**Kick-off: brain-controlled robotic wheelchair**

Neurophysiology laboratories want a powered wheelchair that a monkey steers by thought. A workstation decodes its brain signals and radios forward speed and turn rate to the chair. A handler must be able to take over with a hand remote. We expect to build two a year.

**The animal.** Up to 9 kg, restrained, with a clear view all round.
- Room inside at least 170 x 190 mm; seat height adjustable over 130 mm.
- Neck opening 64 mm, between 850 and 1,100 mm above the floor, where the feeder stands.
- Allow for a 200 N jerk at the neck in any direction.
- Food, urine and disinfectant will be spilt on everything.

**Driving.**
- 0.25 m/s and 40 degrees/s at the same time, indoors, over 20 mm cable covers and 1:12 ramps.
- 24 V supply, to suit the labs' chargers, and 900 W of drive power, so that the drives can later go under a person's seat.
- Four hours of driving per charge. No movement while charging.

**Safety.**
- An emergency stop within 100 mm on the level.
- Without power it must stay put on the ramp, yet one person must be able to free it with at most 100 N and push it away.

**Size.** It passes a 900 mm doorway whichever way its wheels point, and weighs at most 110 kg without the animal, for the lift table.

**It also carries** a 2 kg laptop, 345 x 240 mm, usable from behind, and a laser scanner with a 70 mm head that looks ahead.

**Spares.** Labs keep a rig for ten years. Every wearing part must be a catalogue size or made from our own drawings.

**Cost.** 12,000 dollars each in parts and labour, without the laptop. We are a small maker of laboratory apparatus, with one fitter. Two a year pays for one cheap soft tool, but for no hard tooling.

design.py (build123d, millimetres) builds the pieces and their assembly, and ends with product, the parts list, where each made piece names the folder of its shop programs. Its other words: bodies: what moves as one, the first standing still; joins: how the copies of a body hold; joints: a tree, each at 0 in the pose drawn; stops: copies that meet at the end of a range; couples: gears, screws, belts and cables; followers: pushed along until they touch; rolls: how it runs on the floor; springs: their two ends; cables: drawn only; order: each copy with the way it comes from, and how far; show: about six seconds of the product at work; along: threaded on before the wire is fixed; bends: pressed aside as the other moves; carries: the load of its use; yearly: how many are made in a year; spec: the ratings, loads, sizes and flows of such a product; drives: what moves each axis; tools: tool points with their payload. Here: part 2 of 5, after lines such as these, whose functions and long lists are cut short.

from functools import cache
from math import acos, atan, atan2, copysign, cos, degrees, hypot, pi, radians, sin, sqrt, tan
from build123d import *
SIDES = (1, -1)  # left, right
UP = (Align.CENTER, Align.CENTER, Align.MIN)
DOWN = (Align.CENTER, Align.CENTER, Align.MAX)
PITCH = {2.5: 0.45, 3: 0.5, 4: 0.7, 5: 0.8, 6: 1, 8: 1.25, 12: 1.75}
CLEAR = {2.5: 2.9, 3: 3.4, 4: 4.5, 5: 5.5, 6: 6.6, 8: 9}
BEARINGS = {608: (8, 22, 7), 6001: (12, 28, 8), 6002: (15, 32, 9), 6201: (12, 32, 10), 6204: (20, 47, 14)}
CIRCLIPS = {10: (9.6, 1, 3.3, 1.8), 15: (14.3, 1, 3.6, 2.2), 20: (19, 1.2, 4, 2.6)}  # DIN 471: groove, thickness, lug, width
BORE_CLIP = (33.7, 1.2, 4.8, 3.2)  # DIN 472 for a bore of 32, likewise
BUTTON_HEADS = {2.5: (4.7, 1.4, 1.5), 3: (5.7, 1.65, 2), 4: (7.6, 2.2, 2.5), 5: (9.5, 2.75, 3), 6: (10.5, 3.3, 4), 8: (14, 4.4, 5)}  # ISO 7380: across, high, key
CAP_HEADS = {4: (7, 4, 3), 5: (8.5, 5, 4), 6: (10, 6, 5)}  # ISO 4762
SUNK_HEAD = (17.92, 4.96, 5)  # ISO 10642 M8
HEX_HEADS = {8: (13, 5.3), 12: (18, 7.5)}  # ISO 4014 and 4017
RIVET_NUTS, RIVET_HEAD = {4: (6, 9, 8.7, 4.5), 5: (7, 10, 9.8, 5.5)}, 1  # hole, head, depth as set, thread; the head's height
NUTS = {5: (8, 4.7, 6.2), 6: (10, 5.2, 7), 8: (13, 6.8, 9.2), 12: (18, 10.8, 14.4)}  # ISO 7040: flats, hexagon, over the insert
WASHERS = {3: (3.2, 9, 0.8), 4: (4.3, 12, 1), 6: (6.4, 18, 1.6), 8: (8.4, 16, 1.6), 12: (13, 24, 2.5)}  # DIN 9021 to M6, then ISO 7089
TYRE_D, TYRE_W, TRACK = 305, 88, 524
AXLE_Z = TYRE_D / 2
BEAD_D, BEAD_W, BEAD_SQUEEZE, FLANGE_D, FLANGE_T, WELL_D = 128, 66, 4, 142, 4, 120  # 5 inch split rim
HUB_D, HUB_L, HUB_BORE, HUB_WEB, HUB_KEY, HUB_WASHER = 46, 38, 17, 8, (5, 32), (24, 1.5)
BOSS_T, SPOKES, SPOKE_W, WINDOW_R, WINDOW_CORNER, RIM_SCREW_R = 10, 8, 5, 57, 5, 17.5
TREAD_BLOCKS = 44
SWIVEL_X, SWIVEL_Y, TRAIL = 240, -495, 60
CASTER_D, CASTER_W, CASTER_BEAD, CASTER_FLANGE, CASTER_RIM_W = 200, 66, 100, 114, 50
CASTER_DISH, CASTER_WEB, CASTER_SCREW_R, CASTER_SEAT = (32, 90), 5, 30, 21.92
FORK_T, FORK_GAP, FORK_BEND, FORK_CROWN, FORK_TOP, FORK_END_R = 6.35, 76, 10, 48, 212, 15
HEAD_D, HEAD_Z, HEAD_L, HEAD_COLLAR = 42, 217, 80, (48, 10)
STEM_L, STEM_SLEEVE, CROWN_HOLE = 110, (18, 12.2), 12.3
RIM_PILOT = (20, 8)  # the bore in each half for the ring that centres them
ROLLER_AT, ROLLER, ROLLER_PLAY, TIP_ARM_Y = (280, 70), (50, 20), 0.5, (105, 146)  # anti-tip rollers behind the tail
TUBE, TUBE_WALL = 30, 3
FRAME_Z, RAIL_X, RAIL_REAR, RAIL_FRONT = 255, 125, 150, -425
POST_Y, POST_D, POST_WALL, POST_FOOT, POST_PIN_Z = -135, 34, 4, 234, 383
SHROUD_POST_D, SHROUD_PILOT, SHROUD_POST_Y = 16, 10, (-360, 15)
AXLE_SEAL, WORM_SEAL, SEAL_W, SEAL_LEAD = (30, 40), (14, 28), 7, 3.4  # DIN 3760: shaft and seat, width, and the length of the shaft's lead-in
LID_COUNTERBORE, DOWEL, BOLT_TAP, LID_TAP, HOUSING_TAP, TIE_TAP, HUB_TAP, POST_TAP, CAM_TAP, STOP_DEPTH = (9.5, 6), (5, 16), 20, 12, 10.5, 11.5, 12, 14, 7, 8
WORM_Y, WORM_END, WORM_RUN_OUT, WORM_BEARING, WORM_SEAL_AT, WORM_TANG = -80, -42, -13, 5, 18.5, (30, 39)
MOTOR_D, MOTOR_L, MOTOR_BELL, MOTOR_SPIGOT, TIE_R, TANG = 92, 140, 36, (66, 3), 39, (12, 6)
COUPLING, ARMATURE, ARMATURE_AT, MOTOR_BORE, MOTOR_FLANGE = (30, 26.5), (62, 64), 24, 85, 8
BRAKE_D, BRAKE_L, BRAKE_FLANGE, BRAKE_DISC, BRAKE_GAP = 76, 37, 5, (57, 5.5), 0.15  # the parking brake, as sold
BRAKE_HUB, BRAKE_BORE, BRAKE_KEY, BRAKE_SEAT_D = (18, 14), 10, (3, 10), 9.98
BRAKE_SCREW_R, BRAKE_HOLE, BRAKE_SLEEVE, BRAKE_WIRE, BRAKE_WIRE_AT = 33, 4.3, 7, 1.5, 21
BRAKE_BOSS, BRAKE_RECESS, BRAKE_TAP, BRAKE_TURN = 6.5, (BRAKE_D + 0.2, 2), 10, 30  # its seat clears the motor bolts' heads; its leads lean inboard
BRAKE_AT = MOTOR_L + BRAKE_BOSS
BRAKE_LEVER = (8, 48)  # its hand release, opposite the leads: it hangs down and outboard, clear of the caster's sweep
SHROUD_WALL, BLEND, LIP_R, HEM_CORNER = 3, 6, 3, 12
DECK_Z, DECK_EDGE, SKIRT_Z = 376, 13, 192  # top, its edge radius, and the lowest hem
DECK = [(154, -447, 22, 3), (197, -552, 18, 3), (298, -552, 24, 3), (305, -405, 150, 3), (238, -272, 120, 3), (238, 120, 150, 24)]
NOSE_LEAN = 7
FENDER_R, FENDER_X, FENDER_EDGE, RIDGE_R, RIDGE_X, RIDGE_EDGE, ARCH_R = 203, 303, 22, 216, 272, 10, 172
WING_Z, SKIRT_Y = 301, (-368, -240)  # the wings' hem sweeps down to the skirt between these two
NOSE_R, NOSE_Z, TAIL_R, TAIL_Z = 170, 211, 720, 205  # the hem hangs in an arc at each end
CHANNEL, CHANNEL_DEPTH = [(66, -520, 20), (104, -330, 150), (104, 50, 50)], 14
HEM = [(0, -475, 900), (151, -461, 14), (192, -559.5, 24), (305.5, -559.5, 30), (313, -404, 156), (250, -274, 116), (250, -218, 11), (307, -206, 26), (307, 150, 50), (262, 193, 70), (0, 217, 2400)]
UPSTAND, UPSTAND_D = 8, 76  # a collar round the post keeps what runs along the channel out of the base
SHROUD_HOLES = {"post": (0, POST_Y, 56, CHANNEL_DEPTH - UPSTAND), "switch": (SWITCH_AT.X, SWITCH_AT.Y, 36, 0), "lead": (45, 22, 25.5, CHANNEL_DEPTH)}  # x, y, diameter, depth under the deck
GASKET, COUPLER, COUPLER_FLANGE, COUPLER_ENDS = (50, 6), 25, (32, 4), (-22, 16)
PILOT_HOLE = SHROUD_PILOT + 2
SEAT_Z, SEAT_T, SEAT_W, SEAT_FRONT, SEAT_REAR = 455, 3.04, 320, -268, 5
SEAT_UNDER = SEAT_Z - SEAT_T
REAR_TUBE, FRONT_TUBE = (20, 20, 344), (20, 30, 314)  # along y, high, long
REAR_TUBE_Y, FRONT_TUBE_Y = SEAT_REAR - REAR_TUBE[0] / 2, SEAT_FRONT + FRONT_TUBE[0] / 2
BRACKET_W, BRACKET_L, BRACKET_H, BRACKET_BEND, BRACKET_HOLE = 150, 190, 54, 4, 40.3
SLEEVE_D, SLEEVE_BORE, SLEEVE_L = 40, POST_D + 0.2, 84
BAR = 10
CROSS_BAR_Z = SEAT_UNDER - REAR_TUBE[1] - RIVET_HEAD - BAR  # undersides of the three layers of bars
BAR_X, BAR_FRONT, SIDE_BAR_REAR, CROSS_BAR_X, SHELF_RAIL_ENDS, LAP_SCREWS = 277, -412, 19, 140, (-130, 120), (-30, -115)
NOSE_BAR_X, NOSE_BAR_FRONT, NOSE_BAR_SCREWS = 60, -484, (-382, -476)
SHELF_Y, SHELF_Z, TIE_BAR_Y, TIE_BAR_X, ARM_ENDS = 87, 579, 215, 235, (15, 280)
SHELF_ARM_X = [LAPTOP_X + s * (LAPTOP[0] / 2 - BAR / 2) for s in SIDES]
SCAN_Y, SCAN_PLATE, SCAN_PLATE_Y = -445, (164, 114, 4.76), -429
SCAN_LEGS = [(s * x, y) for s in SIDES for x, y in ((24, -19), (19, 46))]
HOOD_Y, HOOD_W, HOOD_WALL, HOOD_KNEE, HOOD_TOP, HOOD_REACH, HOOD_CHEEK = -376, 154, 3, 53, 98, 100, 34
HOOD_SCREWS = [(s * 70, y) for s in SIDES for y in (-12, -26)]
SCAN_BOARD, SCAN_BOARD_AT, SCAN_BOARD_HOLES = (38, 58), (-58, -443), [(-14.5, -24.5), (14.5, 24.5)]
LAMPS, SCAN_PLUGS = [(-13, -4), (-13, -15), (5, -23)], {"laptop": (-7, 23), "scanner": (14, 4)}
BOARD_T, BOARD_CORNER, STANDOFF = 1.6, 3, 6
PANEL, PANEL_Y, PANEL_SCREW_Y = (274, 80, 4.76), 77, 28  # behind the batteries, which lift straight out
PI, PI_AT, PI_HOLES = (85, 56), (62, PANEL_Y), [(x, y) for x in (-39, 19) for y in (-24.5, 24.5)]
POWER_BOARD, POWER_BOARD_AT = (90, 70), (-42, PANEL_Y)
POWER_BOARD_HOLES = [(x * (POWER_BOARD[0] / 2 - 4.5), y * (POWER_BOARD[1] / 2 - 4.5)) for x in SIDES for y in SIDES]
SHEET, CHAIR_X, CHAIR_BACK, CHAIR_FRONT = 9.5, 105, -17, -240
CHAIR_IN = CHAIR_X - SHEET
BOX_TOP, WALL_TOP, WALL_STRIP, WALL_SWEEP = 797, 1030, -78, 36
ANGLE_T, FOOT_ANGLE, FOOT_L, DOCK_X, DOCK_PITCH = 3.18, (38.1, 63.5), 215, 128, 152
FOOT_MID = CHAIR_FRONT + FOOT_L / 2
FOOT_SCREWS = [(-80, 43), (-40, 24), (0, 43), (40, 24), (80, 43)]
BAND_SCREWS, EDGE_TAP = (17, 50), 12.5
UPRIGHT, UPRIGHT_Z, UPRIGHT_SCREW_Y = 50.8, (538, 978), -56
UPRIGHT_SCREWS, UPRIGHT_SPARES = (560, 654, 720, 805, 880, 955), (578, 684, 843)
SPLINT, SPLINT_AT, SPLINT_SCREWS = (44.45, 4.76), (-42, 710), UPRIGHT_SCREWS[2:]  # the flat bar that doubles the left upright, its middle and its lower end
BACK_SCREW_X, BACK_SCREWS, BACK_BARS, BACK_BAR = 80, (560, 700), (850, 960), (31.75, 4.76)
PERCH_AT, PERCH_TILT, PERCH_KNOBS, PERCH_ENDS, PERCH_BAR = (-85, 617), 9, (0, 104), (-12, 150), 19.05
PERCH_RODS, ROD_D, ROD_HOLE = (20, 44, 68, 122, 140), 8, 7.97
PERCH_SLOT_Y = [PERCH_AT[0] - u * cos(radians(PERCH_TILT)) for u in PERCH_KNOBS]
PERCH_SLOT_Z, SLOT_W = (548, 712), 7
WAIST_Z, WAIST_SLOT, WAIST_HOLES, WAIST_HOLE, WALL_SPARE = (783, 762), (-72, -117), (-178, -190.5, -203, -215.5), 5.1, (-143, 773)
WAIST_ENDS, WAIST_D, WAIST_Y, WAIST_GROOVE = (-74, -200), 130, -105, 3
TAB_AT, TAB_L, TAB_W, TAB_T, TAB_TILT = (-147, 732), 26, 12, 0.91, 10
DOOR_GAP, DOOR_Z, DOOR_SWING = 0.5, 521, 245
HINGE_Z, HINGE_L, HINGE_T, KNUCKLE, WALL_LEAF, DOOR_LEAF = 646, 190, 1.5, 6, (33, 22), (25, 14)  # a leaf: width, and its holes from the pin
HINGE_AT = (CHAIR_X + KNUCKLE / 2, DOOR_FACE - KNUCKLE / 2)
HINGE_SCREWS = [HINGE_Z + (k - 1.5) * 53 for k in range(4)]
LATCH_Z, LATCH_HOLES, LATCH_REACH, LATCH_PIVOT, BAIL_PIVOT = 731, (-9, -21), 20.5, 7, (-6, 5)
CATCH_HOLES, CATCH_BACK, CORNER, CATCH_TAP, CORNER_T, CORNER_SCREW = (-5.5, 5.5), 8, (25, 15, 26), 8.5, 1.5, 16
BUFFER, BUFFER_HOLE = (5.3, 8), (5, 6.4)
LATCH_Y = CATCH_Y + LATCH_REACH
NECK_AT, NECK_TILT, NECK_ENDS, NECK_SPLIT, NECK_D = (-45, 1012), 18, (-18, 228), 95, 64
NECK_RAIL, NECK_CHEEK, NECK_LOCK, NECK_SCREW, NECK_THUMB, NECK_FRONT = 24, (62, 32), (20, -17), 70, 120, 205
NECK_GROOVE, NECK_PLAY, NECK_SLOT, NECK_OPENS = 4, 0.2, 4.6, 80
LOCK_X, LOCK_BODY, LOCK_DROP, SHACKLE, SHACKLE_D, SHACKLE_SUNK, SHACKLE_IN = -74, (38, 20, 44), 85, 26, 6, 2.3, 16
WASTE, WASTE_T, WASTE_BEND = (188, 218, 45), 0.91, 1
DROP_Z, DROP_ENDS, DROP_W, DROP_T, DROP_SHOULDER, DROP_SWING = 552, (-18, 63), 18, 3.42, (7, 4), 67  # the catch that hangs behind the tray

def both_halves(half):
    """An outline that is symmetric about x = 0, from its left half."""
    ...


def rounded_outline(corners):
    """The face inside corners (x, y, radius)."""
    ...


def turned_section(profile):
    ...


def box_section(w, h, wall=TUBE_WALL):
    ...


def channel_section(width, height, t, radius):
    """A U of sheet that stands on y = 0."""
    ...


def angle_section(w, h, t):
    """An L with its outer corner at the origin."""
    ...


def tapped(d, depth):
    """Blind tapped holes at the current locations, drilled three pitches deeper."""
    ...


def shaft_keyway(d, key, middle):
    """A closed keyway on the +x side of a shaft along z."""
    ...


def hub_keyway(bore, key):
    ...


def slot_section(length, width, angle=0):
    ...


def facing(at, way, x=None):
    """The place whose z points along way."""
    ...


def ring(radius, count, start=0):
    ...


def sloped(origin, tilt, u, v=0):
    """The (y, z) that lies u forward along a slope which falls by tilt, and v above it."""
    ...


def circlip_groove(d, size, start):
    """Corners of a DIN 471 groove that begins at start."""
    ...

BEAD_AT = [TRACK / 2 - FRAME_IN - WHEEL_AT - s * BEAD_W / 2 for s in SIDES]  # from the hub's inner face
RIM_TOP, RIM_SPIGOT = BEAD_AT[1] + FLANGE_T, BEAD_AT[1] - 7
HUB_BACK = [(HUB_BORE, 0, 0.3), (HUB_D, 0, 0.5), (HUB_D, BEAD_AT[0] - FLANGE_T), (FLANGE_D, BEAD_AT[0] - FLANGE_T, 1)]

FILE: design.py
HUB_BARREL = [(FLANGE_D, BEAD_AT[0], 1), (BEAD_D, BEAD_AT[0]), (BEAD_D, BEAD_AT[1], 1)]
HUB_INSIDE = [(WELL_D, BEAD_AT[1], 0.5), (WELL_D, HUB_L), (HUB_BORE, HUB_L, 0.5)]
RIM_SCREWS = ring(RIM_SCREW_R, 4, 45)


def make_wheel_hub():
    with BuildPart() as hub:
        revolve(turned_section(HUB_BACK + HUB_BARREL + HUB_INSIDE), Axis.Z)
        with BuildSketch():
            Circle(WELL_D / 2)
            Circle(HUB_D / 2, mode=Mode.SUBTRACT)
        extrude(amount=HUB_L - HUB_WEB, mode=Mode.SUBTRACT)
        hub_keyway(HUB_BORE, HUB_KEY)
        with Locations(*[(x, y, HUB_L) for x, y in RIM_SCREWS]):
            tapped(5, HUB_TAP)
    return hub.part


RIM_BACK = [(HUB_BORE, HUB_L, 0.5), (HUB_D, HUB_L), (WELL_D - 6, RIM_SPIGOT), (WELL_D - 0.1, RIM_SPIGOT, 0.5), (WELL_D - 0.1, BEAD_AT[1]), (FLANGE_D, BEAD_AT[1], 1)]
RIM_FACE = [(FLANGE_D, RIM_TOP, 1), (2 * WINDOW_R + 2, RIM_TOP), (HUB_D, HUB_L + BOSS_T), (HUB_BORE, HUB_L + BOSS_T, 0.3)]


def rim_window():
    """The opening between two spokes, about +x."""
    apex, half = SPOKE_W / 2 / sin(pi / SPOKES), pi / SPOKES
    with BuildSketch() as window:
        Polygon((apex, 0), (apex + 80 * cos(half), -80 * sin(half)), (apex + 80 * cos(half), 80 * sin(half)), align=None)
        Circle(WINDOW_R, mode=Mode.INTERSECT)
        Circle(HUB_D / 2 + 0.5, mode=Mode.SUBTRACT)
        fillet(window.vertices(), WINDOW_CORNER)
    return window.sketch


def make_wheel_rim():
    with BuildPart() as rim:
        revolve(turned_section(RIM_BACK + RIM_FACE), Axis.Z)
        with BuildSketch():
            with PolarLocations(0, SPOKES, 180 / SPOKES):
                add(rim_window())
        extrude(amount=RIM_TOP + 1, mode=Mode.SUBTRACT)
        with Locations(*RIM_SCREWS):
            Hole(CLEAR[5] / 2)
    return rim.part


def tyre_section(d, width, bead, bead_w, flange, shoulder, grooves):
    """Half a filled tyre in the plane of its axle, with grooves at these places across the tread; it is stretched onto its rim."""
    r, wall = d / 2, (flange + d) / 4 - 4
    with BuildSketch(Plane.XZ) as section:
        with BuildLine():
            for s in SIDES:
                Polyline((0.975 * bead / 2, 0), (0.975 * bead / 2, s * bead_w / 2), (flange / 2, s * bead_w / 2), (flange / 2 + 1, s * (bead_w / 2 + 2.5)))
                Spline((flange / 2 + 1, s * (bead_w / 2 + 2.5)), (wall, s * width / 2), (r - shoulder, s * width * 0.36), (r, 0), tangents=[(1, s * 0.6), (0, -s)])
        make_face()
        with Locations(*[(r - shoulder * (z / width / 0.36) ** 2 * 0.8, z) for z in grooves]):
            Rectangle(5, 2, mode=Mode.SUBTRACT)
    return section.sketch


def make_drive_tyre():
    """As sold: its foot is wider than the rim, whose screws squeeze it between the flanges."""
    with BuildPart() as tyre:
        revolve(tyre_section(TYRE_D, TYRE_W, BEAD_D, BEAD_W + BEAD_SQUEEZE, FLANGE_D, 11, (-21, -8, 8, 21)), Axis.Z)
        with PolarLocations(TYRE_D / 2 - 7, TREAD_BLOCKS):
            with Locations(Location((0, 0, 32.5), (20, -42, 0)), Location((0, 0, -32.5), (20, 42, 0))):
                Box(13, 3, 26, mode=Mode.SUBTRACT)
    return tyre.part


# ================================================================ caster
def make_caster_tyre():
    with BuildPart() as tyre:
        revolve(tyre_section(CASTER_D, CASTER_W, CASTER_BEAD, CASTER_RIM_W - 2 * FLANGE_T, CASTER_FLANGE, 11, (-15, -5, 5, 15)), Axis.Z)
    return tyre.part


CASTER_HALF = CASTER_RIM_W / 2
CASTER_RIM_OUTSIDE = [(CASTER_BEAD, 0, 0.8), (CASTER_BEAD, CASTER_HALF - FLANGE_T), (CASTER_FLANGE, CASTER_HALF - FLANGE_T, 0.5), (CASTER_FLANGE, CASTER_HALF, 1)]
CASTER_RIM_INSIDE = [(CASTER_SEAT, CASTER_HALF, 0.5), (CASTER_SEAT, CASTER_HALF - 7), (16, CASTER_HALF - 7), (16, RIM_PILOT[1]), RIM_PILOT, (RIM_PILOT[0], 0, 0.5)]  # a 608, caught between shoulder and spacer
CASTER_SCREWS = ring(CASTER_SCREW_R, 4, 45)


def make_caster_rim():
    with BuildPart() as rim:
        revolve(turned_section(CASTER_RIM_OUTSIDE + CASTER_RIM_INSIDE), Axis.Z)
        with BuildSketch(Plane.XY.offset(CASTER_WEB)):
            Circle(CASTER_DISH[1] / 2)
            Circle(CASTER_DISH[0] / 2, mode=Mode.SUBTRACT)
        extrude(amount=CASTER_HALF, mode=Mode.SUBTRACT)
        with Locations(*CASTER_SCREWS):
            Hole(CLEAR[5] / 2)
    return rim.part


FORK_DROP, FORK_STRAIGHT = FORK_TOP - CASTER_D / 2, 34


def fork_leg():
    """A leg seen from the side: x runs back from the stem, y down from the crown."""
    with BuildSketch() as leg:
        with BuildLine():
            corners = [(-FORK_CROWN / 2, FORK_STRAIGHT), (-FORK_CROWN / 2, 0), (FORK_CROWN / 2, 0), (FORK_CROWN / 2, FORK_STRAIGHT)]
            axle, ends = Vector(TRAIL, FORK_DROP), []
            for s, corner in zip(SIDES, (corners[0], corners[-1])):
                reach = Vector(corner) - axle
                ends.append(axle + reach.normalized().rotate(Axis.Z, -s * degrees(acos(FORK_END_R / reach.length))) * FORK_END_R)
            Polyline(ends[0], *corners, ends[1])
            ThreePointArc(ends[1], axle + Vector(0.6, 0.8) * FORK_END_R, ends[0])
        make_face()
        fillet(leg.vertices().filter_by_position(Axis.Y, FORK_STRAIGHT - 1, FORK_STRAIGHT + 1), 15)
        with Locations(axle):
            Circle(8.2 / 2, mode=Mode.SUBTRACT)
    return leg.sketch


def make_caster_fork():
    """Drawn on its crown, legs up."""
    with BuildPart() as fork:
        extrude(Plane.XZ * channel_section(FORK_GAP + 2 * FORK_T, FORK_DROP + 20, FORK_T, FORK_BEND), 100, both=True)
        extrude(Plane.YZ * fork_leg(), FORK_GAP, both=True, mode=Mode.INTERSECT)
        Hole(CROWN_HOLE / 2)
    return fork.part


SPACERS = {  # outside, bore, length
    "crown": (*STEM_SLEEVE, HEAD_Z - FORK_TOP),
    "stem": (*STEM_SLEEVE, HEAD_L - 20),
    "hub": (12, 8.2, CASTER_RIM_W - 14),
    "fork": (12, 8.2, (FORK_GAP - CASTER_RIM_W) / 2),
    "rim": (RIM_PILOT[0] - 0.05, 14, 2 * RIM_PILOT[1] - 0.2),
    "roller": (12, 8.2, ROLLER[1] + 2 * ROLLER_PLAY),
}


def spacer_profile(d, bore, length):
    return [(bore, 0), (d, 0, 0.3), (d, length, 0.3), (bore, length)]


def spacer(kind):
    with BuildPart() as sleeve:
        revolve(turned_section(spacer_profile(*SPACERS[kind])), Axis.Z)
    return sleeve.part


def make_crown_spacer():
    return spacer("crown")


def make_stem_spacer():
    return spacer("stem")


def make_hub_spacer():
    return spacer("hub")


def make_fork_spacer():
    return spacer("fork")


def make_rim_pilot():
    return spacer("rim")


def make_roller_bush():
    return spacer("roller")


# ================================================================ shroud
SHROUD_SCREWS = [(s * RAIL_X, y) for s in SIDES for y in SHROUD_POST_Y]


def leaning_outline(half, leans, drop, inset):
    """The outline, drop below its top, of walls that lean outward; inset moves each wall inward."""
    corners, out = both_halves(half), []
    for k, (x, y, radius) in enumerate(corners):
        before, after = Vector(x, y) - Vector(corners[k - 1][:2]), Vector(corners[(k + 1) % len(corners)][:2]) - Vector(x, y)
        before, after = before.normalized(), after.normalized()
        a, b = (drop * tan(radians(v)) - inset / cos(radians(v)) for v in (leans[k - 1], leans[k]))
        turn = before.cross(after).Z
        corner = Vector(x, y) + (before * b - after * a) / turn
        out.append((corner.X, corner.Y, radius + copysign(1, turn) * min(a, b)))
    return rounded_outline(out)


def shroud_body(inset):
    """Deck with its wings and channel, and the barrel that forms fenders and tail."""
    leans = [row[3] for row in DECK]
    leans += [*leans[-2::-1], NOSE_LEAN]
    with BuildPart() as channel:
        loft([Pos(0, 0, DECK_Z - drop) * leaning_outline(CHANNEL, [25] * 6, -drop, -inset) for drop in (CHANNEL_DEPTH + inset, -5)], ruled=True)
        fillet(channel.faces().sort_by(Axis.Z)[0].edges(), 4 + inset)
        r = UPSTAND_D / 2 - inset * tan(pi / 8)
        collar = rounded_outline([(0, -1), (r + 20, -1), (r + 20, 0), (r + UPSTAND, 0, 4 + inset), (r, UPSTAND, 5 - inset), (0, UPSTAND)])
        revolve(Pos(0, POST_Y, DECK_Z - CHANNEL_DEPTH - inset) * (Plane.XZ * collar), Axis((0, POST_Y, 0), (0, 0, 1)), mode=Mode.SUBTRACT)
    with BuildPart() as body:
        loft([Pos(0, 0, DECK_Z - drop) * leaning_outline([row[:3] for row in DECK], leans, drop, inset) for drop in (DECK_Z - SKIRT_Z + 12, inset)], ruled=True)
        fillet(body.faces().sort_by(Axis.Z)[-1].edges(), DECK_EDGE - inset)
        step = RIDGE_X - inset * tan(atan2(RIDGE_R - FENDER_R, 8) / 2)
        half = [(FENDER_X - inset + 8, 0, 0), (FENDER_X - inset - 1.5, FENDER_R - inset, FENDER_EDGE - inset), (step + 4, FENDER_R - inset, BLEND + inset), (step - 4, RIDGE_R - inset, RIDGE_EDGE - inset)]
        revolve(Pos(0, 0, AXLE_Z) * rounded_outline(both_halves(half)), Axis((0, 0, AXLE_Z), (1, 0, 0)), 180)
        fillet([e for e in body.edges(Select.NEW) if e.bounding_box().max.Z > SKIRT_Z], BLEND + 1 + inset)
        add(channel.part, mode=Mode.SUBTRACT)
        fillet(body.edges(Select.NEW), DECK_EDGE - inset)
    return body.part


def shroud_bed(lift):
    """All that lies under the hem; lift raises it by the wall."""
    drop, run = WING_Z - SKIRT_Z, SKIRT_Y[1] - SKIRT_Y[0]
    sweep_r = (drop**2 + run**2) / (2 * drop)
    with BuildPart() as bed:
        with BuildSketch(Plane.YZ) as side:
            with Locations((SKIRT_Y[0], WING_Z - sweep_r)):
                Circle(sweep_r + lift)
                Rectangle(230, sweep_r + lift, align=(Align.MAX, Align.MIN))
            with Locations((0, AXLE_Z)):
                Circle(ARCH_R + lift)
            with Locations((SKIRT_Y[0] - 230, SKIRT_Z + lift)):
                Rectangle(860, 300, align=(Align.MIN, Align.MAX))
            fillet([v for v in side.vertices() if abs(v.Y - SKIRT_Z - lift) < 0.01 and SKIRT_Y[0] < v.X < 0], HEM_CORNER - lift)
        extrude(amount=340, both=True)
        with BuildSketch(Plane.XZ.offset(400)):
            with Locations((0, NOSE_Z + NOSE_R)):
                Circle(NOSE_R - lift)
        extrude(amount=400, mode=Mode.SUBTRACT)
        fillet(bed.edges().filter_by(Axis.Y).filter_by(lambda e: abs(e.center().X) < NOSE_R and e.center().Z > WING_Z - 1), 8 + lift)
        with BuildSketch(Plane.XZ):
            with Locations((0, SKIRT_Z - 5)):
                Rectangle(680, 200, align=(Align.CENTER, Align.MIN))
            with Locations((0, TAIL_Z + TAIL_R)):
                Circle(TAIL_R - lift, mode=Mode.SUBTRACT)
        extrude(amount=-255)
        fillet(bed.edges(Select.NEW).filter_by(GeomType.BSPLINE), HEM_CORNER - lift)
    return bed.part


def shroud_skin(inset):
    """Its walls curl out into a lip at the hem."""
    with BuildPart() as skin:
        add(shroud_body(inset))
        add(shroud_bed(SHROUD_WALL - inset))
        fillet(skin.edges(Select.NEW), LIP_R + inset)
    return skin.part


def make_shroud():
    with BuildPart() as shroud:
        add(shroud_skin(0))
        extrude(rounded_outline(both_halves(HEM)), 2 * DECK_Z, mode=Mode.INTERSECT)
        add(shroud_skin(SHROUD_WALL), mode=Mode.SUBTRACT)
        for x, y, d, *_ in [*SHROUD_HOLES.values(), *[(x, y, PILOT_HOLE) for x, y in SHROUD_SCREWS]]:
            with Locations((x, y, DECK_Z)):
                Hole(d / 2, 2 * CHANNEL_DEPTH)
    return shroud.part


# ================================================================ seat frame
SEAT_MID = (SEAT_FRONT + SEAT_REAR) / 2
DOCK_BOLTS = [(s * DOCK_X, FOOT_MID + k * DOCK_PITCH / 2) for s in SIDES for k in SIDES]


def make_seat_plate():
    with BuildPart() as plate:
        with BuildSketch():
            RectangleRounded(SEAT_W, SEAT_REAR - SEAT_FRONT, 8)
        extrude(amount=SEAT_T)
        with Locations(*[(x, y - SEAT_MID) for x, y in DOCK_BOLTS]):
            Hole(CLEAR[6] / 2)
    return plate.part


def seat_tube(w, h, length, nuts):
    with BuildPart() as tube:
        extrude(box_section(w, h), length / 2, both=True)
        with Locations(*[facing((0, -h / 2, s * nuts), (0, -1, 0)) for s in SIDES]):
            Hole(RIVET_NUTS[4][0] / 2, h / 2)
    return tube.part


def make_rear_seat_tube():
    return seat_tube(*REAR_TUBE, CROSS_BAR_X)


def make_front_seat_tube():
    return seat_tube(*FRONT_TUBE, NOSE_BAR_X)


def make_seat_bracket():
    with BuildPart() as bracket:
        extrude(Plane.XZ * channel_section(BRACKET_W, BRACKET_H, SEAT_T, BRACKET_BEND), BRACKET_L / 2, both=True)
        Hole(BRACKET_HOLE / 2)
    return bracket.part


def make_seat_sleeve():
    with BuildPart() as sleeve:
        Cylinder(SLEEVE_D / 2, SLEEVE_L, align=UP)
        Hole(SLEEVE_BORE / 2)
        with Locations(facing((0, 0, POST_PIN_Z - SEAT_UNDER + SLEEVE_L), (0, 1, 0))):
            Hole(8.2 / 2)
    return sleeve.part


# ================================================================ bar frame and shelf
BAR_ENDS, BOTH_BARS = (-BAR_X - BAR / 2, BAR_X + BAR / 2), [-BAR_X, BAR_X]
BARS = {  # ends, clearance holes and M4 holes, each by its place along the bar
    "cross bar": (BAR_ENDS, [*BOTH_BARS, -CROSS_BAR_X, CROSS_BAR_X], []),
    "shelf rail": (SHELF_RAIL_ENDS, [SHELF_Y], [REAR_TUBE_Y, *LAP_SCREWS]),
    "side bar": ((BAR_FRONT + BAR / 2, SIDE_BAR_REAR), LAP_SCREWS, []),
    "front bar": (BAR_ENDS, [-NOSE_BAR_X, NOSE_BAR_X], []),
    "nose bar": ((NOSE_BAR_FRONT, FRONT_TUBE_Y + BAR), [FRONT_TUBE_Y, *NOSE_BAR_SCREWS], [BAR_FRONT]),
    "shelf bar": (BAR_ENDS, [*BOTH_BARS, *SHELF_ARM_X], []),
    "tie bar": ((-TIE_BAR_X, TIE_BAR_X), SHELF_ARM_X, []),
    "shelf arm": (ARM_ENDS, [], [SHELF_Y, TIE_BAR_Y]),
}
SHELF_POST_L = SHELF_Z - BAR - CROSS_BAR_Z


def square_bar(kind):
    (start, end), holes, taps = BARS[kind]
    with BuildPart() as bar:
        with Locations(((start + end) / 2, 0, 0)):
            Box(end - start, BAR, BAR, align=UP)
        for d, spots in ((CLEAR[4], holes), (4, taps)):
            for x in spots:
                with Locations((x, 0, 0)):
                    Hole(d / 2)
    return bar.part


def make_cross_bar():
    return square_bar("cross bar")


def make_shelf_rail():
    return square_bar("shelf rail")


def make_side_bar():
    with BuildPart() as bar:
        add(square_bar("side bar"))
        with Locations(facing((BAR_FRONT + BAR / 2, 0, BAR / 2), (-1, 0, 0))):
            tapped(4, BAR)
    return bar.part


def make_front_bar():
    with BuildPart() as bar:
        add(square_bar("front bar"))
        with Locations(*[facing((x, 0, BAR / 2), (0, 1, 0)) for x in BOTH_BARS]):
            Hole(CLEAR[4] / 2)
    return bar.part


def make_nose_bar():
    return square_bar("nose bar")


def make_shelf_bar():
    return square_bar("shelf bar")


def make_tie_bar():
    return square_bar("tie bar")


def make_shelf_arm():
    return square_bar("shelf arm")


def make_shelf_post():
    with BuildPart() as post:
        Box(BAR, BAR, SHELF_POST_L, align=UP)
        with Locations(Location((0, 0, SHELF_POST_L)), Location((0, 0, 0), (180, 0, 0))):
            tapped(4, BAR)
    return post.part


# ================================================================ scanner mount, boards and their panel
def shifted(origin, spots):
    return [(origin[0] + x, origin[1] + y) for x, y in spots]


SCAN_PLATE_HOLES = {CLEAR[3]: shifted((0, SCAN_Y - SCAN_PLATE_Y), SCAN_LEGS) + shifted((0, HOOD_Y - SCAN_PLATE_Y), HOOD_SCREWS)}
SCAN_PLATE_TAPS = {4: [(s * NOSE_BAR_X, y - SCAN_PLATE_Y) for s in SIDES for y in NOSE_BAR_SCREWS], 3: shifted((SCAN_BOARD_AT[0], SCAN_BOARD_AT[1] - SCAN_PLATE_Y), SCAN_BOARD_HOLES)}
PANEL_HOLES = {CLEAR[5]: [(a * RAIL_X, b * PANEL_SCREW_Y) for a in SIDES for b in SIDES]}
PANEL_TAPS = {3: shifted((POWER_BOARD_AT[0], POWER_BOARD_AT[1] - PANEL_Y), POWER_BOARD_HOLES), 2.5: shifted((PI_AT[0], PI_AT[1] - PANEL_Y), PI_HOLES)}


def drilled_plate(w, h, t, corner, holes):
    with BuildPart() as plate:
        with BuildSketch():
            RectangleRounded(w, h, corner)
            for d, spots in holes.items():
                with Locations(*spots):
                    Circle(d / 2, mode=Mode.SUBTRACT)
        extrude(amount=t)
    return plate.part


def make_scanner_plate():
    return drilled_plate(*SCAN_PLATE, 6, SCAN_PLATE_HOLES | SCAN_PLATE_TAPS)


def make_electronics_panel():
    return drilled_plate(*PANEL, 6, PANEL_HOLES | PANEL_TAPS)


def make_power_board():
    return drilled_plate(*POWER_BOARD, BOARD_T, BOARD_CORNER, {3.2: POWER_BOARD_HOLES})


def make_scanner_board():
    return drilled_plate(*SCAN_BOARD, BOARD_T, BOARD_CORNER, {3.2: SCAN_BOARD_HOLES, 0.9: [(x + s * 1.27, y) for x, y in LAMPS for s in SIDES]})


def make_scanner_hood():
    """A back wall and two cheeks under a roof that rises forward; it shades the scanner from what the animal drops."""
    rise = (HOOD_TOP - HOOD_KNEE) / HOOD_REACH
    under = HOOD_KNEE - HOOD_WALL * hypot(1, rise)
    side = [(0, 0), (0, HOOD_KNEE, 14), (-HOOD_REACH, HOOD_TOP, 1), (-HOOD_REACH - 3, HOOD_TOP - 7, 1), (-HOOD_CHEEK, HOOD_KNEE + rise * HOOD_CHEEK - 9, 10), (-HOOD_CHEEK, 0)]
    room = [(-HOOD_WALL, 0), (-HOOD_WALL, under + rise * HOOD_WALL, 14 - HOOD_WALL), (-2 * HOOD_REACH, under + 2 * rise * HOOD_REACH), (-2 * HOOD_REACH, 0)]
    with BuildPart() as hood:
        extrude(Plane.YZ * rounded_outline(side), HOOD_W / 2, both=True)
        extrude(Plane.YZ * rounded_outline(room), HOOD_W / 2 - HOOD_WALL, both=True, mode=Mode.SUBTRACT)
        with Locations(*[(s * (HOOD_W / 2 - 6.5), -HOOD_CHEEK / 2, 0) for s in SIDES]):
            Box(10, HOOD_CHEEK - 2, 12, align=UP)
        with Locations(*HOOD_SCREWS):
            Hole(2.3 / 2, 10)  # pilot holes
    return hood.part


# ================================================================ primate chair
FOOT_TAPS = [(FOOT_MID + y, SEAT_Z + z) for y, z in FOOT_SCREWS]

WALL_TAPS = {4: [*FOOT_TAPS, *[(UPRIGHT_SCREW_Y, z) for z in UPRIGHT_SCREWS], TAB_AT]}
WALL_HOLES = {WAIST_HOLE: [(y, z) for y in WAIST_HOLES for z in WAIST_Z], CLEAR[4]: [NECK_AT, sloped(NECK_AT, NECK_TILT, *NECK_LOCK), WALL_SPARE]}
HINGE_TAPS = {4: [(HINGE_AT[1] + WALL_LEAF[1], z) for z in HINGE_SCREWS]}
LATCH_TAPS = {3: [(LATCH_Y - x, LATCH_Z) for x in LATCH_HOLES]}
WALL_ORIGIN = (CHAIR_BACK, SEAT_Z)
BUFFER_SPOT = (CHAIR_FRONT - CHAIR_BACK, LATCH_Z - SEAT_Z, SHEET / 2)


def on_wall(spots):
    return shifted((-WALL_ORIGIN[0], -WALL_ORIGIN[1]), spots)


def wall_outline():
    corners = [(CHAIR_BACK, SEAT_Z, 2), (CHAIR_BACK, WALL_TOP, 4), (WALL_STRIP, WALL_TOP - 12, 4), (WALL_STRIP, BOX_TOP, WALL_SWEEP), (CHAIR_FRONT, BOX_TOP, 2), (CHAIR_FRONT, SEAT_Z, 2)]
    return rounded_outline([(y - WALL_ORIGIN[0], z - WALL_ORIGIN[1], r) for y, z, r in corners])


def wall_slots():
    """Upright slots for the perch, and level ones for a waist plate."""
    upright = [Pos(*p) * slot_section(PERCH_SLOT_Z[1] - PERCH_SLOT_Z[0] + SLOT_W, SLOT_W, 90) for p in on_wall([(y, sum(PERCH_SLOT_Z) / 2) for y in PERCH_SLOT_Y])]
    return upright + [Pos(*p) * slot_section(WAIST_SLOT[0] - WAIST_SLOT[1] + SLOT_W, SLOT_W) for p in on_wall([(sum(WAIST_SLOT) / 2, z) for z in WAIST_Z])]


def waist_groove():
    """The waist plate slides into it from the door."""
    rear, front = WAIST_ENDS[0] + SHEET / 2 + 2, CHAIR_FRONT - SHEET
    return Pos(*on_wall([((rear + front) / 2, WAIST_Z[0])])[0]) * slot_section(rear - front, SHEET + 2 * NECK_PLAY)


def side_wall(own_taps, inner_face):
    with BuildPart() as wall:
        extrude(wall_outline(), SHEET)
        extrude(Pos(0, 0, inner_face) * waist_groove(), WAIST_GROOVE, both=True, mode=Mode.SUBTRACT)
        for slot in wall_slots():
            extrude(slot, SHEET, mode=Mode.SUBTRACT)
        for holes in (WALL_TAPS, WALL_HOLES, own_taps):
            for d, spots in holes.items():
                with Locations(*on_wall(spots)):
                    Hole(d / 2)
        with Locations(*[facing((CHAIR_FRONT - CHAIR_BACK, z, SHEET / 2), (-1, 0, 0)) for z in BAND_SCREWS]):
            tapped(4, EDGE_TAP)
    return wall.part


def make_left_wall():
    return side_wall(HINGE_TAPS, 0)


def make_right_wall():
    with BuildPart() as wall:
        add(side_wall(LATCH_TAPS, SHEET))
        with Locations(facing(BUFFER_SPOT, (-1, 0, 0))):
            Hole(BUFFER_HOLE[0] / 2, BUFFER_HOLE[1])
            with Locations(Location((0, 0, -BUFFER_HOLE[1]), (180, 0, 0))):
                Cone(BUFFER_HOLE[0] / 2, 0, 0.3 * BUFFER_HOLE[0], align=UP, mode=Mode.SUBTRACT)
    return wall.part


DOOR_H = BOX_TOP - DOOR_Z
DOOR_TAPS = {4: [(HINGE_AT[0] - DOOR_LEAF[1], z - DOOR_Z) for z in HINGE_SCREWS], 3: [(CORNER_SCREW - CHAIR_X, LATCH_Z + z - DOOR_Z) for z in CATCH_HOLES]}


def door_outline():
    return rounded_outline(both_halves([(CHAIR_X, 0, 2), (CHAIR_X, DOOR_H, 2)]))


def make_door():
    with BuildPart() as door:
        extrude(door_outline(), SHEET)
        for d, spots in DOOR_TAPS.items():
            with Locations(*spots):
                Hole(d / 2)
        with Locations(*[facing((-CHAIR_X, LATCH_Z + z - DOOR_Z, SHEET / 2), (-1, 0, 0)) for z in CATCH_HOLES]):
            tapped(3, CATCH_TAP)
    return door.part


BACK_H = UPRIGHT_Z[1] - UPRIGHT_Z[0]
BACK_TAPS = {4: [(s * BACK_SCREW_X, z - sum(UPRIGHT_Z) / 2) for s in SIDES for z in BACK_SCREWS + BACK_BARS], 5: [(0, DROP_Z - sum(UPRIGHT_Z) / 2)]}


def make_back_wall():
    return drilled_plate(2 * CHAIR_IN - 0.4, BACK_H, SHEET, 2, BACK_TAPS)


def waist_outline():
    half = CHAIR_IN + WAIST_GROOVE - NECK_PLAY
    with BuildSketch() as outline:
        with Locations((0, WAIST_ENDS[1])):
            Rectangle(2 * half, WAIST_ENDS[0] - WAIST_ENDS[1], align=(Align.CENTER, Align.MIN))
        with Locations((0, WAIST_Y + WAIST_D / 2)):
            SlotCenterToCenter(WAIST_D, WAIST_D, rotation=90, mode=Mode.SUBTRACT)
        with Locations(*[(s * half, WAIST_HOLES[0]) for s in SIDES]):
            SlotOverall(17, SLOT_W, mode=Mode.SUBTRACT)
        fillet([v for v in outline.vertices() if min(abs(v.Y - end) for end in WAIST_ENDS) < 0.01], 5)
    return outline.sketch


def make_waist_plate():
    """It closes the box round the animal's waist; the two pins lock it in its notches, at one of four places."""
    with BuildPart() as plate:
        extrude(waist_outline(), SHEET)
    return plate.part


def make_foot_angle():
    with BuildPart() as angle:
        extrude(angle_section(*FOOT_ANGLE, ANGLE_T), FOOT_L / 2, both=True)
        with Locations(*[facing((0, z, y), (1, 0, 0)) for y, z in FOOT_SCREWS]):
            Hole(CLEAR[4] / 2)
        with Locations(*[facing((DOCK_X - CHAIR_X, 0, s * DOCK_PITCH / 2), (0, 1, 0)) for s in SIDES]):
            Hole(CLEAR[6] / 2)
    return angle.part


BAND_HOLES = [(s * (CHAIR_X - SHEET / 2), z) for s in SIDES for z in BAND_SCREWS]


def make_front_band():
    with BuildPart() as band:
        Box(2 * (CHAIR_X + ANGLE_T), FOOT_ANGLE[1], SHEET, align=(Align.CENTER, Align.MIN, Align.MIN))
        with Locations(*BAND_HOLES):
            Hole(CLEAR[4] / 2)
    return band.part


UPRIGHT_CORNER = (CHAIR_X + ANGLE_T, CHAIR_BACK + ANGLE_T)


@cache
def make_right_upright():
    """The back leg lies along x, the side leg along -y."""
    with BuildPart() as upright:
        extrude(Rot(0, 0, -90) * angle_section(UPRIGHT, UPRIGHT, ANGLE_T), BACK_H)
        with Locations(*[facing((0, UPRIGHT_SCREW_Y - UPRIGHT_CORNER[1], z - UPRIGHT_Z[0]), (1, 0, 0)) for z in UPRIGHT_SCREWS + UPRIGHT_SPARES]):
            Hole(CLEAR[4] / 2)
        with Locations(*[facing((UPRIGHT_CORNER[0] - BACK_SCREW_X, 0, z - UPRIGHT_Z[0]), (0, 1, 0)) for z in BACK_SCREWS + BACK_BARS]):
            Hole(CLEAR[4] / 2)
    return upright.part


def make_left_upright():
    with BuildPart() as upright:
        add(mirror(make_right_upright(), Plane.YZ, mode=Mode.PRIVATE))
    return upright.part


SPLINT_L, SPLINT_HOLES = UPRIGHT_Z[1] - SPLINT_AT[1], [(UPRIGHT_SCREW_Y - SPLINT_AT[0], z - SPLINT_AT[1]) for z in SPLINT_SCREWS]


def make_upright_splint():
    with BuildPart() as splint:
        Box(SPLINT[0], SPLINT_L, SPLINT[1], align=(Align.CENTER, Align.MIN, Align.MIN))
        with Locations(*SPLINT_HOLES):
            Hole(CLEAR[4] / 2)
    return splint.part


def make_back_bar():
    with BuildPart() as bar:
        Box(2 * UPRIGHT_CORNER[0], *BACK_BAR, align=UP)
        with GridLocations(2 * BACK_SCREW_X, 0, 2, 1):
            Hole(CLEAR[4] / 2)
    return bar.part


def neck_rail_outline():
    top = NECK_RAIL / 2
    return rounded_outline([(NECK_ENDS[0], top, 3), (NECK_ENDS[0], -top, 3), (0, -NECK_CHEEK[1], 6), (NECK_CHEEK[0], -NECK_CHEEK[1], 6), (NECK_CHEEK[0], -top, 6), (NECK_ENDS[1], -top, 5), (NECK_ENDS[1], top, 5)])


def neck_groove():
    start = NECK_SPLIT - SHEET / 2 - 2
    with BuildSketch() as groove:
        with Locations(((start + NECK_ENDS[1] + SHEET) / 2, 0)):
            SlotOverall(NECK_ENDS[1] + SHEET - start, SHEET + 2 * NECK_PLAY)
    return groove.sketch


def neck_slot():
    start, end = NECK_THUMB - NECK_SLOT / 2 - 1, NECK_THUMB + NECK_OPENS + 4 / 2
    return Pos((start + end) / 2, 0) * slot_section(end - start, NECK_SLOT)


NECK_RAIL_HOLES = [(0, 0), (NECK_SCREW, 0)]


@cache
def make_left_neck_rail():
    """The front plate slides in its groove to let the head through; a thumb screw in the slot clamps it."""
    with BuildPart() as rail:
        extrude(neck_rail_outline(), SHEET)
        extrude(Pos(0, 0, SHEET) * neck_groove(), -NECK_GROOVE, mode=Mode.SUBTRACT)
        extrude(neck_slot(), SHEET, mode=Mode.SUBTRACT)
        with Locations(*NECK_RAIL_HOLES):
            Hole(CLEAR[4] / 2)
        with Locations(NECK_LOCK):
            Hole(4 / 2)
    return rail.part


def make_right_neck_rail():
    with BuildPart() as rail:
        add(mirror(make_left_neck_rail(), Plane.YZ, mode=Mode.PRIVATE))
    return rail.part


NECK_X = CHAIR_IN - SHEET
NECK_PLATES = {  # half width, length, screws from the split, and the hole for a leg of the padlock
    "rear": (NECK_X, NECK_SPLIT - NECK_ENDS[0], [NECK_SPLIT, NECK_SPLIT - NECK_SCREW], (LOCK_X, SHACKLE / 2)),
    "front": (NECK_X + NECK_GROOVE - NECK_PLAY, NECK_FRONT - NECK_SPLIT, [NECK_THUMB - NECK_SPLIT], (-LOCK_X, SHACKLE / 2)),
}


def neck_plate_outline(half, length):
    with BuildSketch() as outline:
        Rectangle(2 * half, length, align=(Align.CENTER, Align.MIN))
        Circle(NECK_D / 2, mode=Mode.SUBTRACT)
        fillet(outline.vertices(), 3)
    return outline.sketch


def neck_plate(half, length, screws, lock):
    # The edge of the neck hole is rounded and polished by hand
    with BuildPart() as plate:
        extrude(neck_plate_outline(half, length), SHEET)
        with Locations(lock):
            Hole(CLEAR[SHACKLE_D] / 2)
        with Locations(*[facing((s * half, y, SHEET / 2), (s, 0, 0)) for s in SIDES for y in screws]):
            tapped(4, EDGE_TAP)
    return plate.part


def make_rear_neck_plate():
    return neck_plate(*NECK_PLATES["rear"])


def make_front_neck_plate():
    return neck_plate(*NECK_PLATES["front"])


def make_perch_bar():
    with BuildPart() as bar:
        with Locations((sum(PERCH_ENDS) / 2, 0, 0)):
            Box(PERCH_ENDS[1] - PERCH_ENDS[0], PERCH_BAR, SHEET, align=UP)
        for d, spots in ((6, PERCH_KNOBS), (ROD_HOLE, PERCH_RODS)):
            with Locations(*[(u, 0) for u in spots]):
                Hole(d / 2)
    return bar.part


ROD_L = 2 * CHAIR_IN - 0.6


def make_perch_rod():
    with BuildPart() as rod:
        Cylinder(ROD_D / 2, ROD_L)
    return rod.part


def make_waste_tray():
    """Floor and sides; the two ends are welded on."""
    with BuildPart() as tray:
        extrude(Plane.XZ * channel_section(WASTE[0], WASTE[2], WASTE_T, WASTE_BEND), WASTE[1] / 2, both=True)
    return tray.part


def make_tray_end():
    with BuildPart() as end:
        extrude(rounded_outline(both_halves([(WASTE[0] / 2, 0, WASTE_T + WASTE_BEND), (WASTE[0] / 2, WASTE[2], 0.5)])), WASTE_T)
    return end.part


def make_tray_catch():
    """It hangs behind the tray by its own weight, and is swung aside to draw the tray out."""
    with BuildPart() as catch:
        with BuildSketch(), Locations((sum(DROP_ENDS) / 2, 0)):
            SlotCenterToCenter(DROP_ENDS[1] - DROP_ENDS[0], DROP_W)
        extrude(amount=DROP_T)
        Hole(DROP_SHOULDER[0] / 2 + 0.15)
    return catch.part


CORNER_FRONT_HOLE, CORNER_SIDE_HOLE = CORNER_T + CORNER_SCREW, CORNER_T + SHEET / 2


def make_catch_bracket():
    """It wraps the door's corner and carries the catch plate."""
    with BuildPart() as bracket:
        extrude(angle_section(*CORNER[:2], CORNER_T), CORNER[2] / 2, both=True)
        with Locations(*[place for z in CATCH_HOLES for place in (facing((CORNER_FRONT_HOLE, 0, z), (0, 1, 0)), facing((0, CORNER_SIDE_HOLE, z), (1, 0, 0)))]):
            Hole(CLEAR[3] / 2, 2 * CORNER_T)
    return bracket.part


def make_lanyard_tab():
    with BuildPart() as tab:
        with BuildSketch():
            with Locations((TAB_L / 2, 0)):
                SlotCenterToCenter(TAB_L, TAB_W)
            Circle(CLEAR[4] / 2, mode=Mode.SUBTRACT)
            with Locations((TAB_L, 0)):
                Circle(3 / 2, mode=Mode.SUBTRACT)
        extrude(amount=TAB_T)
    return tab.part


# ================================================================ standard parts
def hexagon(flats, height, start=0, mode=Mode.ADD):
    with BuildSketch(mode=Mode.PRIVATE) as section:
        RegularPolygon(flats / 2, 6, major_radius=False)
    extrude(Pos(0, 0, start) * section.sketch, height, mode=mode)


def shank(d, length):
    revolve(turned_section([(0, -length), (d, -length, min(0.12 * d, 0.6)), (d, 0), (0, 0)]), Axis.Z)


@cache
def button_screw(d, length):
    across, high, key = BUTTON_HEADS[d]
    with BuildPart() as screw:
        with BuildSketch(Plane.XZ):
            with BuildLine():
                Polyline((0.2 * across, high), (0, high), (0, 0), (across / 2, 0), (across / 2, 0.15 * high))
                RadiusArc((0.2 * across, high), (across / 2, 0.15 * high), 0.55 * across)
            make_face()
        revolve(axis=Axis.Z)
        hexagon(key, high, 0.4 * high, Mode.SUBTRACT)
        shank(d, length)
    return screw.part


@cache
def flange_screw(d, length):
    """ISO 7380-2: a button head on a collar."""
    with BuildPart() as screw:
        add(button_screw(d, length))
        Cylinder(2.35 * d / 2, 0.2 * d, align=UP)
    return screw.part


@cache
def cap_screw(d, length):
    across, high, key = CAP_HEADS[d]
    with BuildPart() as screw:
        revolve(turned_section([(0, 0), (across, 0), (across, high, 0.4), (0, high)]), Axis.Z)
        hexagon(key, high, 0.45 * high, Mode.SUBTRACT)
        shank(d, length)
    return screw.part


@cache
def sunk_screw(d, length):
    across, high, key = SUNK_HEAD
    with BuildPart() as screw:
        revolve(turned_section([(0, -length), (d, -length, 0.8), (d, -high), (across, 0), (0, 0)]), Axis.Z)
        hexagon(key, high, -0.7 * high, Mode.SUBTRACT)
    return screw.part


def make_catch_pivot():
    """DIN 923 M5; the shoulder stands on z = 0."""
    d, high = DROP_SHOULDER
    with BuildPart() as screw:
        revolve(turned_section([(0, 0), (d, 0), (d, high), (11, high), (11, high + 2.7, 0.5), (0, high + 2.7)]), Axis.Z)
        with Locations((0, 0, high + 2.7)):
            Box(12, 1.2, 2.6, mode=Mode.SUBTRACT)
        shank(5, 7)
    return screw.part


def hex_bolt(d, length):
    with BuildPart() as bolt:
        hexagon(*HEX_HEADS[d])
        shank(d, length)
    return bolt.part


@cache
def tapping_screw(d, length):
    with BuildPart() as screw:
        revolve(turned_section([(0, -length), (0.6, -length), (d, 2.3 - length), (d, 0), (5.5, 0), (5.5, 2.4, 1), (0, 2.4)]), Axis.Z)
    return screw.part


@cache
def lock_nut(d):
    flats, high, over = NUTS[d]
    with BuildPart() as nut:
        hexagon(flats, high)
        revolve(turned_section([(0, high), (0.94 * flats, high), (0.8 * flats, over), (0, over)]), Axis.Z)
        Hole(d / 2)
    return nut.part


@cache
def plain_ring(bore, outside, thick, edge=0):
    with BuildPart() as part:
        revolve(turned_section([(bore, 0), *[(outside, z, edge) if edge else (outside, z) for z in (0, thick)], (bore, thick)]), Axis.Z)
    return part.part


def washer(d):
    return plain_ring(*WASHERS[d])


def inner_ring(number):
    bore, outside, width = BEARINGS[number]
    return plain_ring(bore, bore + 0.32 * (outside - bore), width)


def outer_ring(number):
    bore, outside, width = BEARINGS[number]
    return plain_ring(bore + 0.32 * (outside - bore) + 0.6, outside, width, 0.3)


@cache
def dowel(d, length):
    with BuildPart() as pin:
        revolve(turned_section([(0, 0), (d, 0, d / 10), (d, length, d / 10), (0, length)]), Axis.Z)
    return pin.part


@cache
def parallel_key(width, length):
    with BuildPart() as key:
        extrude(slot_section(length, width), width)
        chamfer([e for f in key.faces().filter_by(Axis.Z) for e in f.edges()], 0.3)
    return key.part


@cache
def circlip(size):
    groove, thick, lug, width = CIRCLIPS[size]
    across = 0.19 * size
    with BuildPart() as clip:
        with BuildSketch():
            with Locations((0, 0.2 * width)):
                Circle(groove / 2 + 0.8 * width)
            with Locations((0, -0.3 * groove)):
                Rectangle(3 * across, groove, align=(Align.CENTER, Align.MAX))
            Circle(groove / 2 + lug, mode=Mode.INTERSECT)
            Circle(groove / 2, mode=Mode.SUBTRACT)
            Rectangle(across, groove, align=(Align.CENTER, Align.MAX), mode=Mode.SUBTRACT)
            with Locations(*[(s * across, -sqrt((groove / 2 + lug / 2) ** 2 - across**2)) for s in SIDES]):
                Circle(lug / 4, mode=Mode.SUBTRACT)
        extrude(amount=thick)
    return clip.part


@cache
def make_bore_clip():
    groove, thick, lug, width = BORE_CLIP
    with BuildPart() as clip:
        with BuildSketch():
            Circle(groove / 2)
            with Locations((0, -0.2 * width)):
                Circle(groove / 2 - 0.8 * width, mode=Mode.SUBTRACT)
            with Locations(*[(s * 6, -sqrt((groove / 2 - lug / 2 - 0.2) ** 2 - 6**2)) for s in SIDES]):
                Circle(lug / 2)
                Circle(lug / 4, mode=Mode.SUBTRACT)
            Rectangle(8, groove, align=(Align.CENTER, Align.MAX), mode=Mode.SUBTRACT)
        extrude(amount=thick)
    return clip.part


@cache
def shaft_seal(shaft, outside, width=SEAL_W):
    """The air side lies on z = 0."""
    case = [(0.93, 0), (1, 0.1), (1, 0.9), (0.93, 1), (0.76, 1), (0.72, 0.95), (0.72, 0.28)]
    lip = [(0.3, 0.28), (0.25, 0.42), (0.36, 0.6), (0.36, 0.88), (0.3, 0.95), (0.23, 0.95), (0, 0.72), (0.2, 0.28), (0.22, 0)]
    with BuildPart() as seal:
        revolve(turned_section([*[(shaft + a * (outside - shaft), b * width) for a, b in case], *[(shaft + 2 * a * width, b * width) for a, b in lip]]), Axis.Z)
    return seal.part


def o_ring(bore, cord):
    with BuildPart() as part:
        Torus((bore + cord) / 2, cord / 2)
    return part.part


@cache
def standoff(d, flats):
    with BuildPart() as pillar:
        revolve(turned_section([(0, -6), (d, -6, 0.6 * PITCH[d]), (d, -1.5 * PITCH[d]), (d - 1.3 * PITCH[d], -1.5 * PITCH[d]), (d - 1.3 * PITCH[d], 0), (0, 0)]), Axis.Z)
        with BuildSketch():
            RegularPolygon(flats / 2, 6, major_radius=False, rotation=30)
        extrude(amount=STANDOFF)
        with Locations((0, 0, STANDOFF)):
            Hole(d / 2, 4.5)
    return pillar.part


@cache
def tube_plug(w, h, wall=TUBE_WALL):
    # The ribs that grip the tube are left out
    with BuildPart() as cap:
        with BuildSketch():
            RectangleRounded(w, h, wall)
        extrude(amount=3)
        fillet(cap.faces().sort_by(Axis.Z)[-1].edges(), 1.5)
        Box(w - 2 * wall, h - 2 * wall, 12, align=DOWN)
        Box(w - 2 * wall - 4, h - 2 * wall - 4, 12, align=DOWN, mode=Mode.SUBTRACT)
    return cap.part


@cache
def rivet_nut(d):
    # As set, without the collar that folds out behind the wall
    hole, head, depth, threaded = RIVET_NUTS[d]
    with BuildPart() as nut:
        revolve(turned_section([(d, -depth), (hole, -depth, 0.4), (hole, 0), (head, 0), (head, RIVET_HEAD), (1.15 * d, RIVET_HEAD), (1.15 * d, threaded - depth), (d, threaded - depth)]), Axis.Z)
    return nut.part


def panel_nut(d, flats):
    with BuildPart() as nut:
        hexagon(flats, 5)
        Hole(d / 2)
    return nut.part


def make_lead_coupler():
    """A sealed network socket at each end, so that the laptop's lead unplugs at the deck; its flange stands on z = 0."""
    low, high = COUPLER_ENDS
    with BuildPart() as coupler:
        revolve(turned_section([(0, low), (COUPLER, low, 1), (COUPLER, 0), (COUPLER_FLANGE[0], 0), (*COUPLER_FLANGE, 1), (COUPLER - 3, COUPLER_FLANGE[1]), (COUPLER - 3, high, 3), (0, high)]), Axis.Z)
    return coupler.part


@cache
def make_lamp():
    with BuildPart() as lamp:
        Cylinder(5 / 2, 8.6, align=UP)
        fillet(lamp.edges().sort_by(Axis.Z)[-1], 2.4)
        Cylinder(5.8 / 2, 1, align=UP)
        with GridLocations(2.5, 0, 2, 1):
            Box(0.5, 0.5, 4, align=DOWN)
    return lamp.part


# ================================================================ bought units of the base
def tang_section(play=0):
    with BuildSketch() as section:
        Circle(TANG[0] / 2 + play)
        Rectangle(20, TANG[1] + 2 * play, mode=Mode.INTERSECT)
    return section.sketch


TANG_L = WORM_TANG[1] - WORM_TANG[0]
MOTOR_CAN = MOTOR_L - MOTOR_BELL
BELL_FACE, BELL_TAPS = MOTOR_BELL + BRAKE_BOSS, ring(BRAKE_SCREW_R, 6, BRAKE_TURN)
BRAKE_SCREWS = ring(BRAKE_SCREW_R, 3, 60)
BRAKE_DISC_AT = BRAKE_FLANGE + BRAKE_GAP / 2  # from the brake's seat; released, the disc runs free of both faces
BRAKE_KEY_AT, BRAKE_CLIP_AT = BRAKE_DISC_AT + BRAKE_HUB[1] / 2, BRAKE_DISC_AT + BRAKE_HUB[1]


@cache
def make_coupling():
    """The rubber between the two hubs, to which it is bonded; the motor's peak torque shears it by 0.6 MPa."""
    with BuildPart() as coupling:
        Cylinder(COUPLING[0] / 2, COUPLING[1] - 2 * TANG_L, align=UP)
    return coupling.part


@cache
def make_coupling_hub():
    with BuildPart() as hub:
        revolve(turned_section([(0, 0), (COUPLING[0], 0, 1), (COUPLING[0], TANG_L), (0, TANG_L)]), Axis.Z)
        extrude(tang_section(), TANG_L, mode=Mode.SUBTRACT)
    return hub.part


@cache
def make_motor():
    """The can with its flange and two magnets."""
    spigot, journal = MOTOR_SPIGOT[0] - 0.05, TANG[0] + 0.1
    with BuildPart() as motor:
        revolve(turned_section([(journal, MOTOR_FLANGE), (journal, -MOTOR_SPIGOT[1]), (spigot, -MOTOR_SPIGOT[1], 0.5), (spigot, 0), (MOTOR_D, 0, 0.5), (MOTOR_D, MOTOR_CAN, 0.5), (MOTOR_BORE, MOTOR_CAN), (MOTOR_BORE, MOTOR_FLANGE)]), Axis.Z)
        with BuildSketch(Plane.XY.offset(ARMATURE_AT)):
            Circle(MOTOR_BORE / 2)
            Circle(ARMATURE[0] / 2 + 1, mode=Mode.SUBTRACT)
            Rectangle(MOTOR_D, 24, mode=Mode.SUBTRACT)
        extrude(amount=ARMATURE[1])
        with Locations(*ring(TIE_R, 2)):
            Hole(CLEAR[6] / 2, MOTOR_FLANGE)
    return motor.part


@cache
def make_motor_bell():
    """It holds the brushes, and a recess in its end centres the brake, which takes every other tapped hole."""
    journal, recess, rim = TANG[0] + 0.1, BRAKE_RECESS[0], BELL_FACE + BRAKE_RECESS[1]
    with BuildPart() as bell:
        revolve(turned_section([(ARMATURE[0], 0), (MOTOR_D, 0, 0.5), (MOTOR_D, rim, 0.5), (recess, rim, 0.5), (recess, BELL_FACE), (journal, BELL_FACE), (journal, MOTOR_BELL - 10), (ARMATURE[0], MOTOR_BELL - 10)]), Axis.Z)
        for s in SIDES:
            with Locations(facing((0, s * 15.1, MOTOR_BELL / 3), (0, s, 0))):
                Box(12, 12, 20, align=UP)  # brush
            with Locations(facing((0, s * (MOTOR_D / 2 - 3), MOTOR_BELL / 3), (0, s, 0))):
                Cylinder(10, 6, align=UP)  # its cap
        with Locations(*ring(TIE_R, 2)):
            Hole(CLEAR[6] / 2)
            with Locations((0, 0, MOTOR_BELL)):
                Cylinder(11 / 2, rim - MOTOR_BELL, align=UP, mode=Mode.SUBTRACT)  # DIN 974 for M6
        with Locations(*[(x, y, BELL_FACE) for x, y in BELL_TAPS]):
            tapped(4, BRAKE_TAP)
    return bell.part


@cache
def make_motor_rotor():
    start, end = ARMATURE_AT, ARMATURE_AT + ARMATURE[1]
    windings = [(TANG[0], start - 13), (52, start - 13, 4), (52, start), (ARMATURE[0], start), (ARMATURE[0], end), (52, end), (52, end + 13, 4)]
    commutator = [(30, end + 13), (30, MOTOR_L - 14), (TANG[0], MOTOR_L - 14)]
    shoulder, clip = BRAKE_AT + BRAKE_DISC_AT, BRAKE_AT + BRAKE_CLIP_AT
    brake_end = [(TANG[0], shoulder), (BRAKE_SEAT_D, shoulder), *circlip_groove(BRAKE_SEAT_D, BRAKE_BORE, clip), (BRAKE_SEAT_D, clip + 3, 0.5), (0, clip + 3)]
    with BuildPart() as rotor:
        revolve(turned_section([(0, -MOTOR_SPIGOT[1]), (TANG[0], -MOTOR_SPIGOT[1]), *windings, *commutator, *brake_end]), Axis.Z)
        extrude(Location((0, 0, -MOTOR_SPIGOT[1] - TANG_L), (0, 0, 90)) * tang_section(), TANG_L)
        shaft_keyway(BRAKE_BORE, BRAKE_KEY, BRAKE_AT + BRAKE_KEY_AT)
    return rotor.part


@cache
def make_brake():
    """A steel flange, three sleeves and the magnet, whose leads leave at +x. Without current, springs press its armature on the disc, until the hand release is pulled."""
    # Drawn with the current on, and the armature and the release lever as one with the magnet
    bore, armature = BRAKE_HUB[0] + 1, BRAKE_FLANGE + BRAKE_DISC[1] + BRAKE_GAP
    with BuildPart() as brake:
        revolve(turned_section([(bore, 0), (BRAKE_D, 0, 0.5), (BRAKE_D, BRAKE_FLANGE), (bore, BRAKE_FLANGE)]), Axis.Z)
        with Locations(*BRAKE_SCREWS):
            Cylinder(BRAKE_SLEEVE / 2, armature, align=UP)
        revolve(turned_section([(bore, armature), (BRAKE_D, armature), (BRAKE_D, BRAKE_L, 0.8), (bore, BRAKE_L)]), Axis.Z)
        with Locations(facing((1 - BRAKE_D / 2, 0, BRAKE_L - 10), (-1, 0, 0))):
            Cylinder(BRAKE_LEVER[0] / 2, BRAKE_LEVER[1], align=UP)  # hand release
        with Locations(*BRAKE_SCREWS):
            Hole(BRAKE_HOLE / 2)
    return brake.part


@cache
def make_brake_disc():
    """The lined disc, with the hub on whose splines it floats."""
    with BuildPart() as disc:
        revolve(turned_section([(BRAKE_BORE, 0, 0.3), (BRAKE_DISC[0], 0), BRAKE_DISC, (BRAKE_HUB[0], BRAKE_DISC[1]), BRAKE_HUB, (BRAKE_BORE, BRAKE_HUB[1])]), Axis.Z)
        hub_keyway(BRAKE_BORE, BRAKE_KEY)
    return disc.part
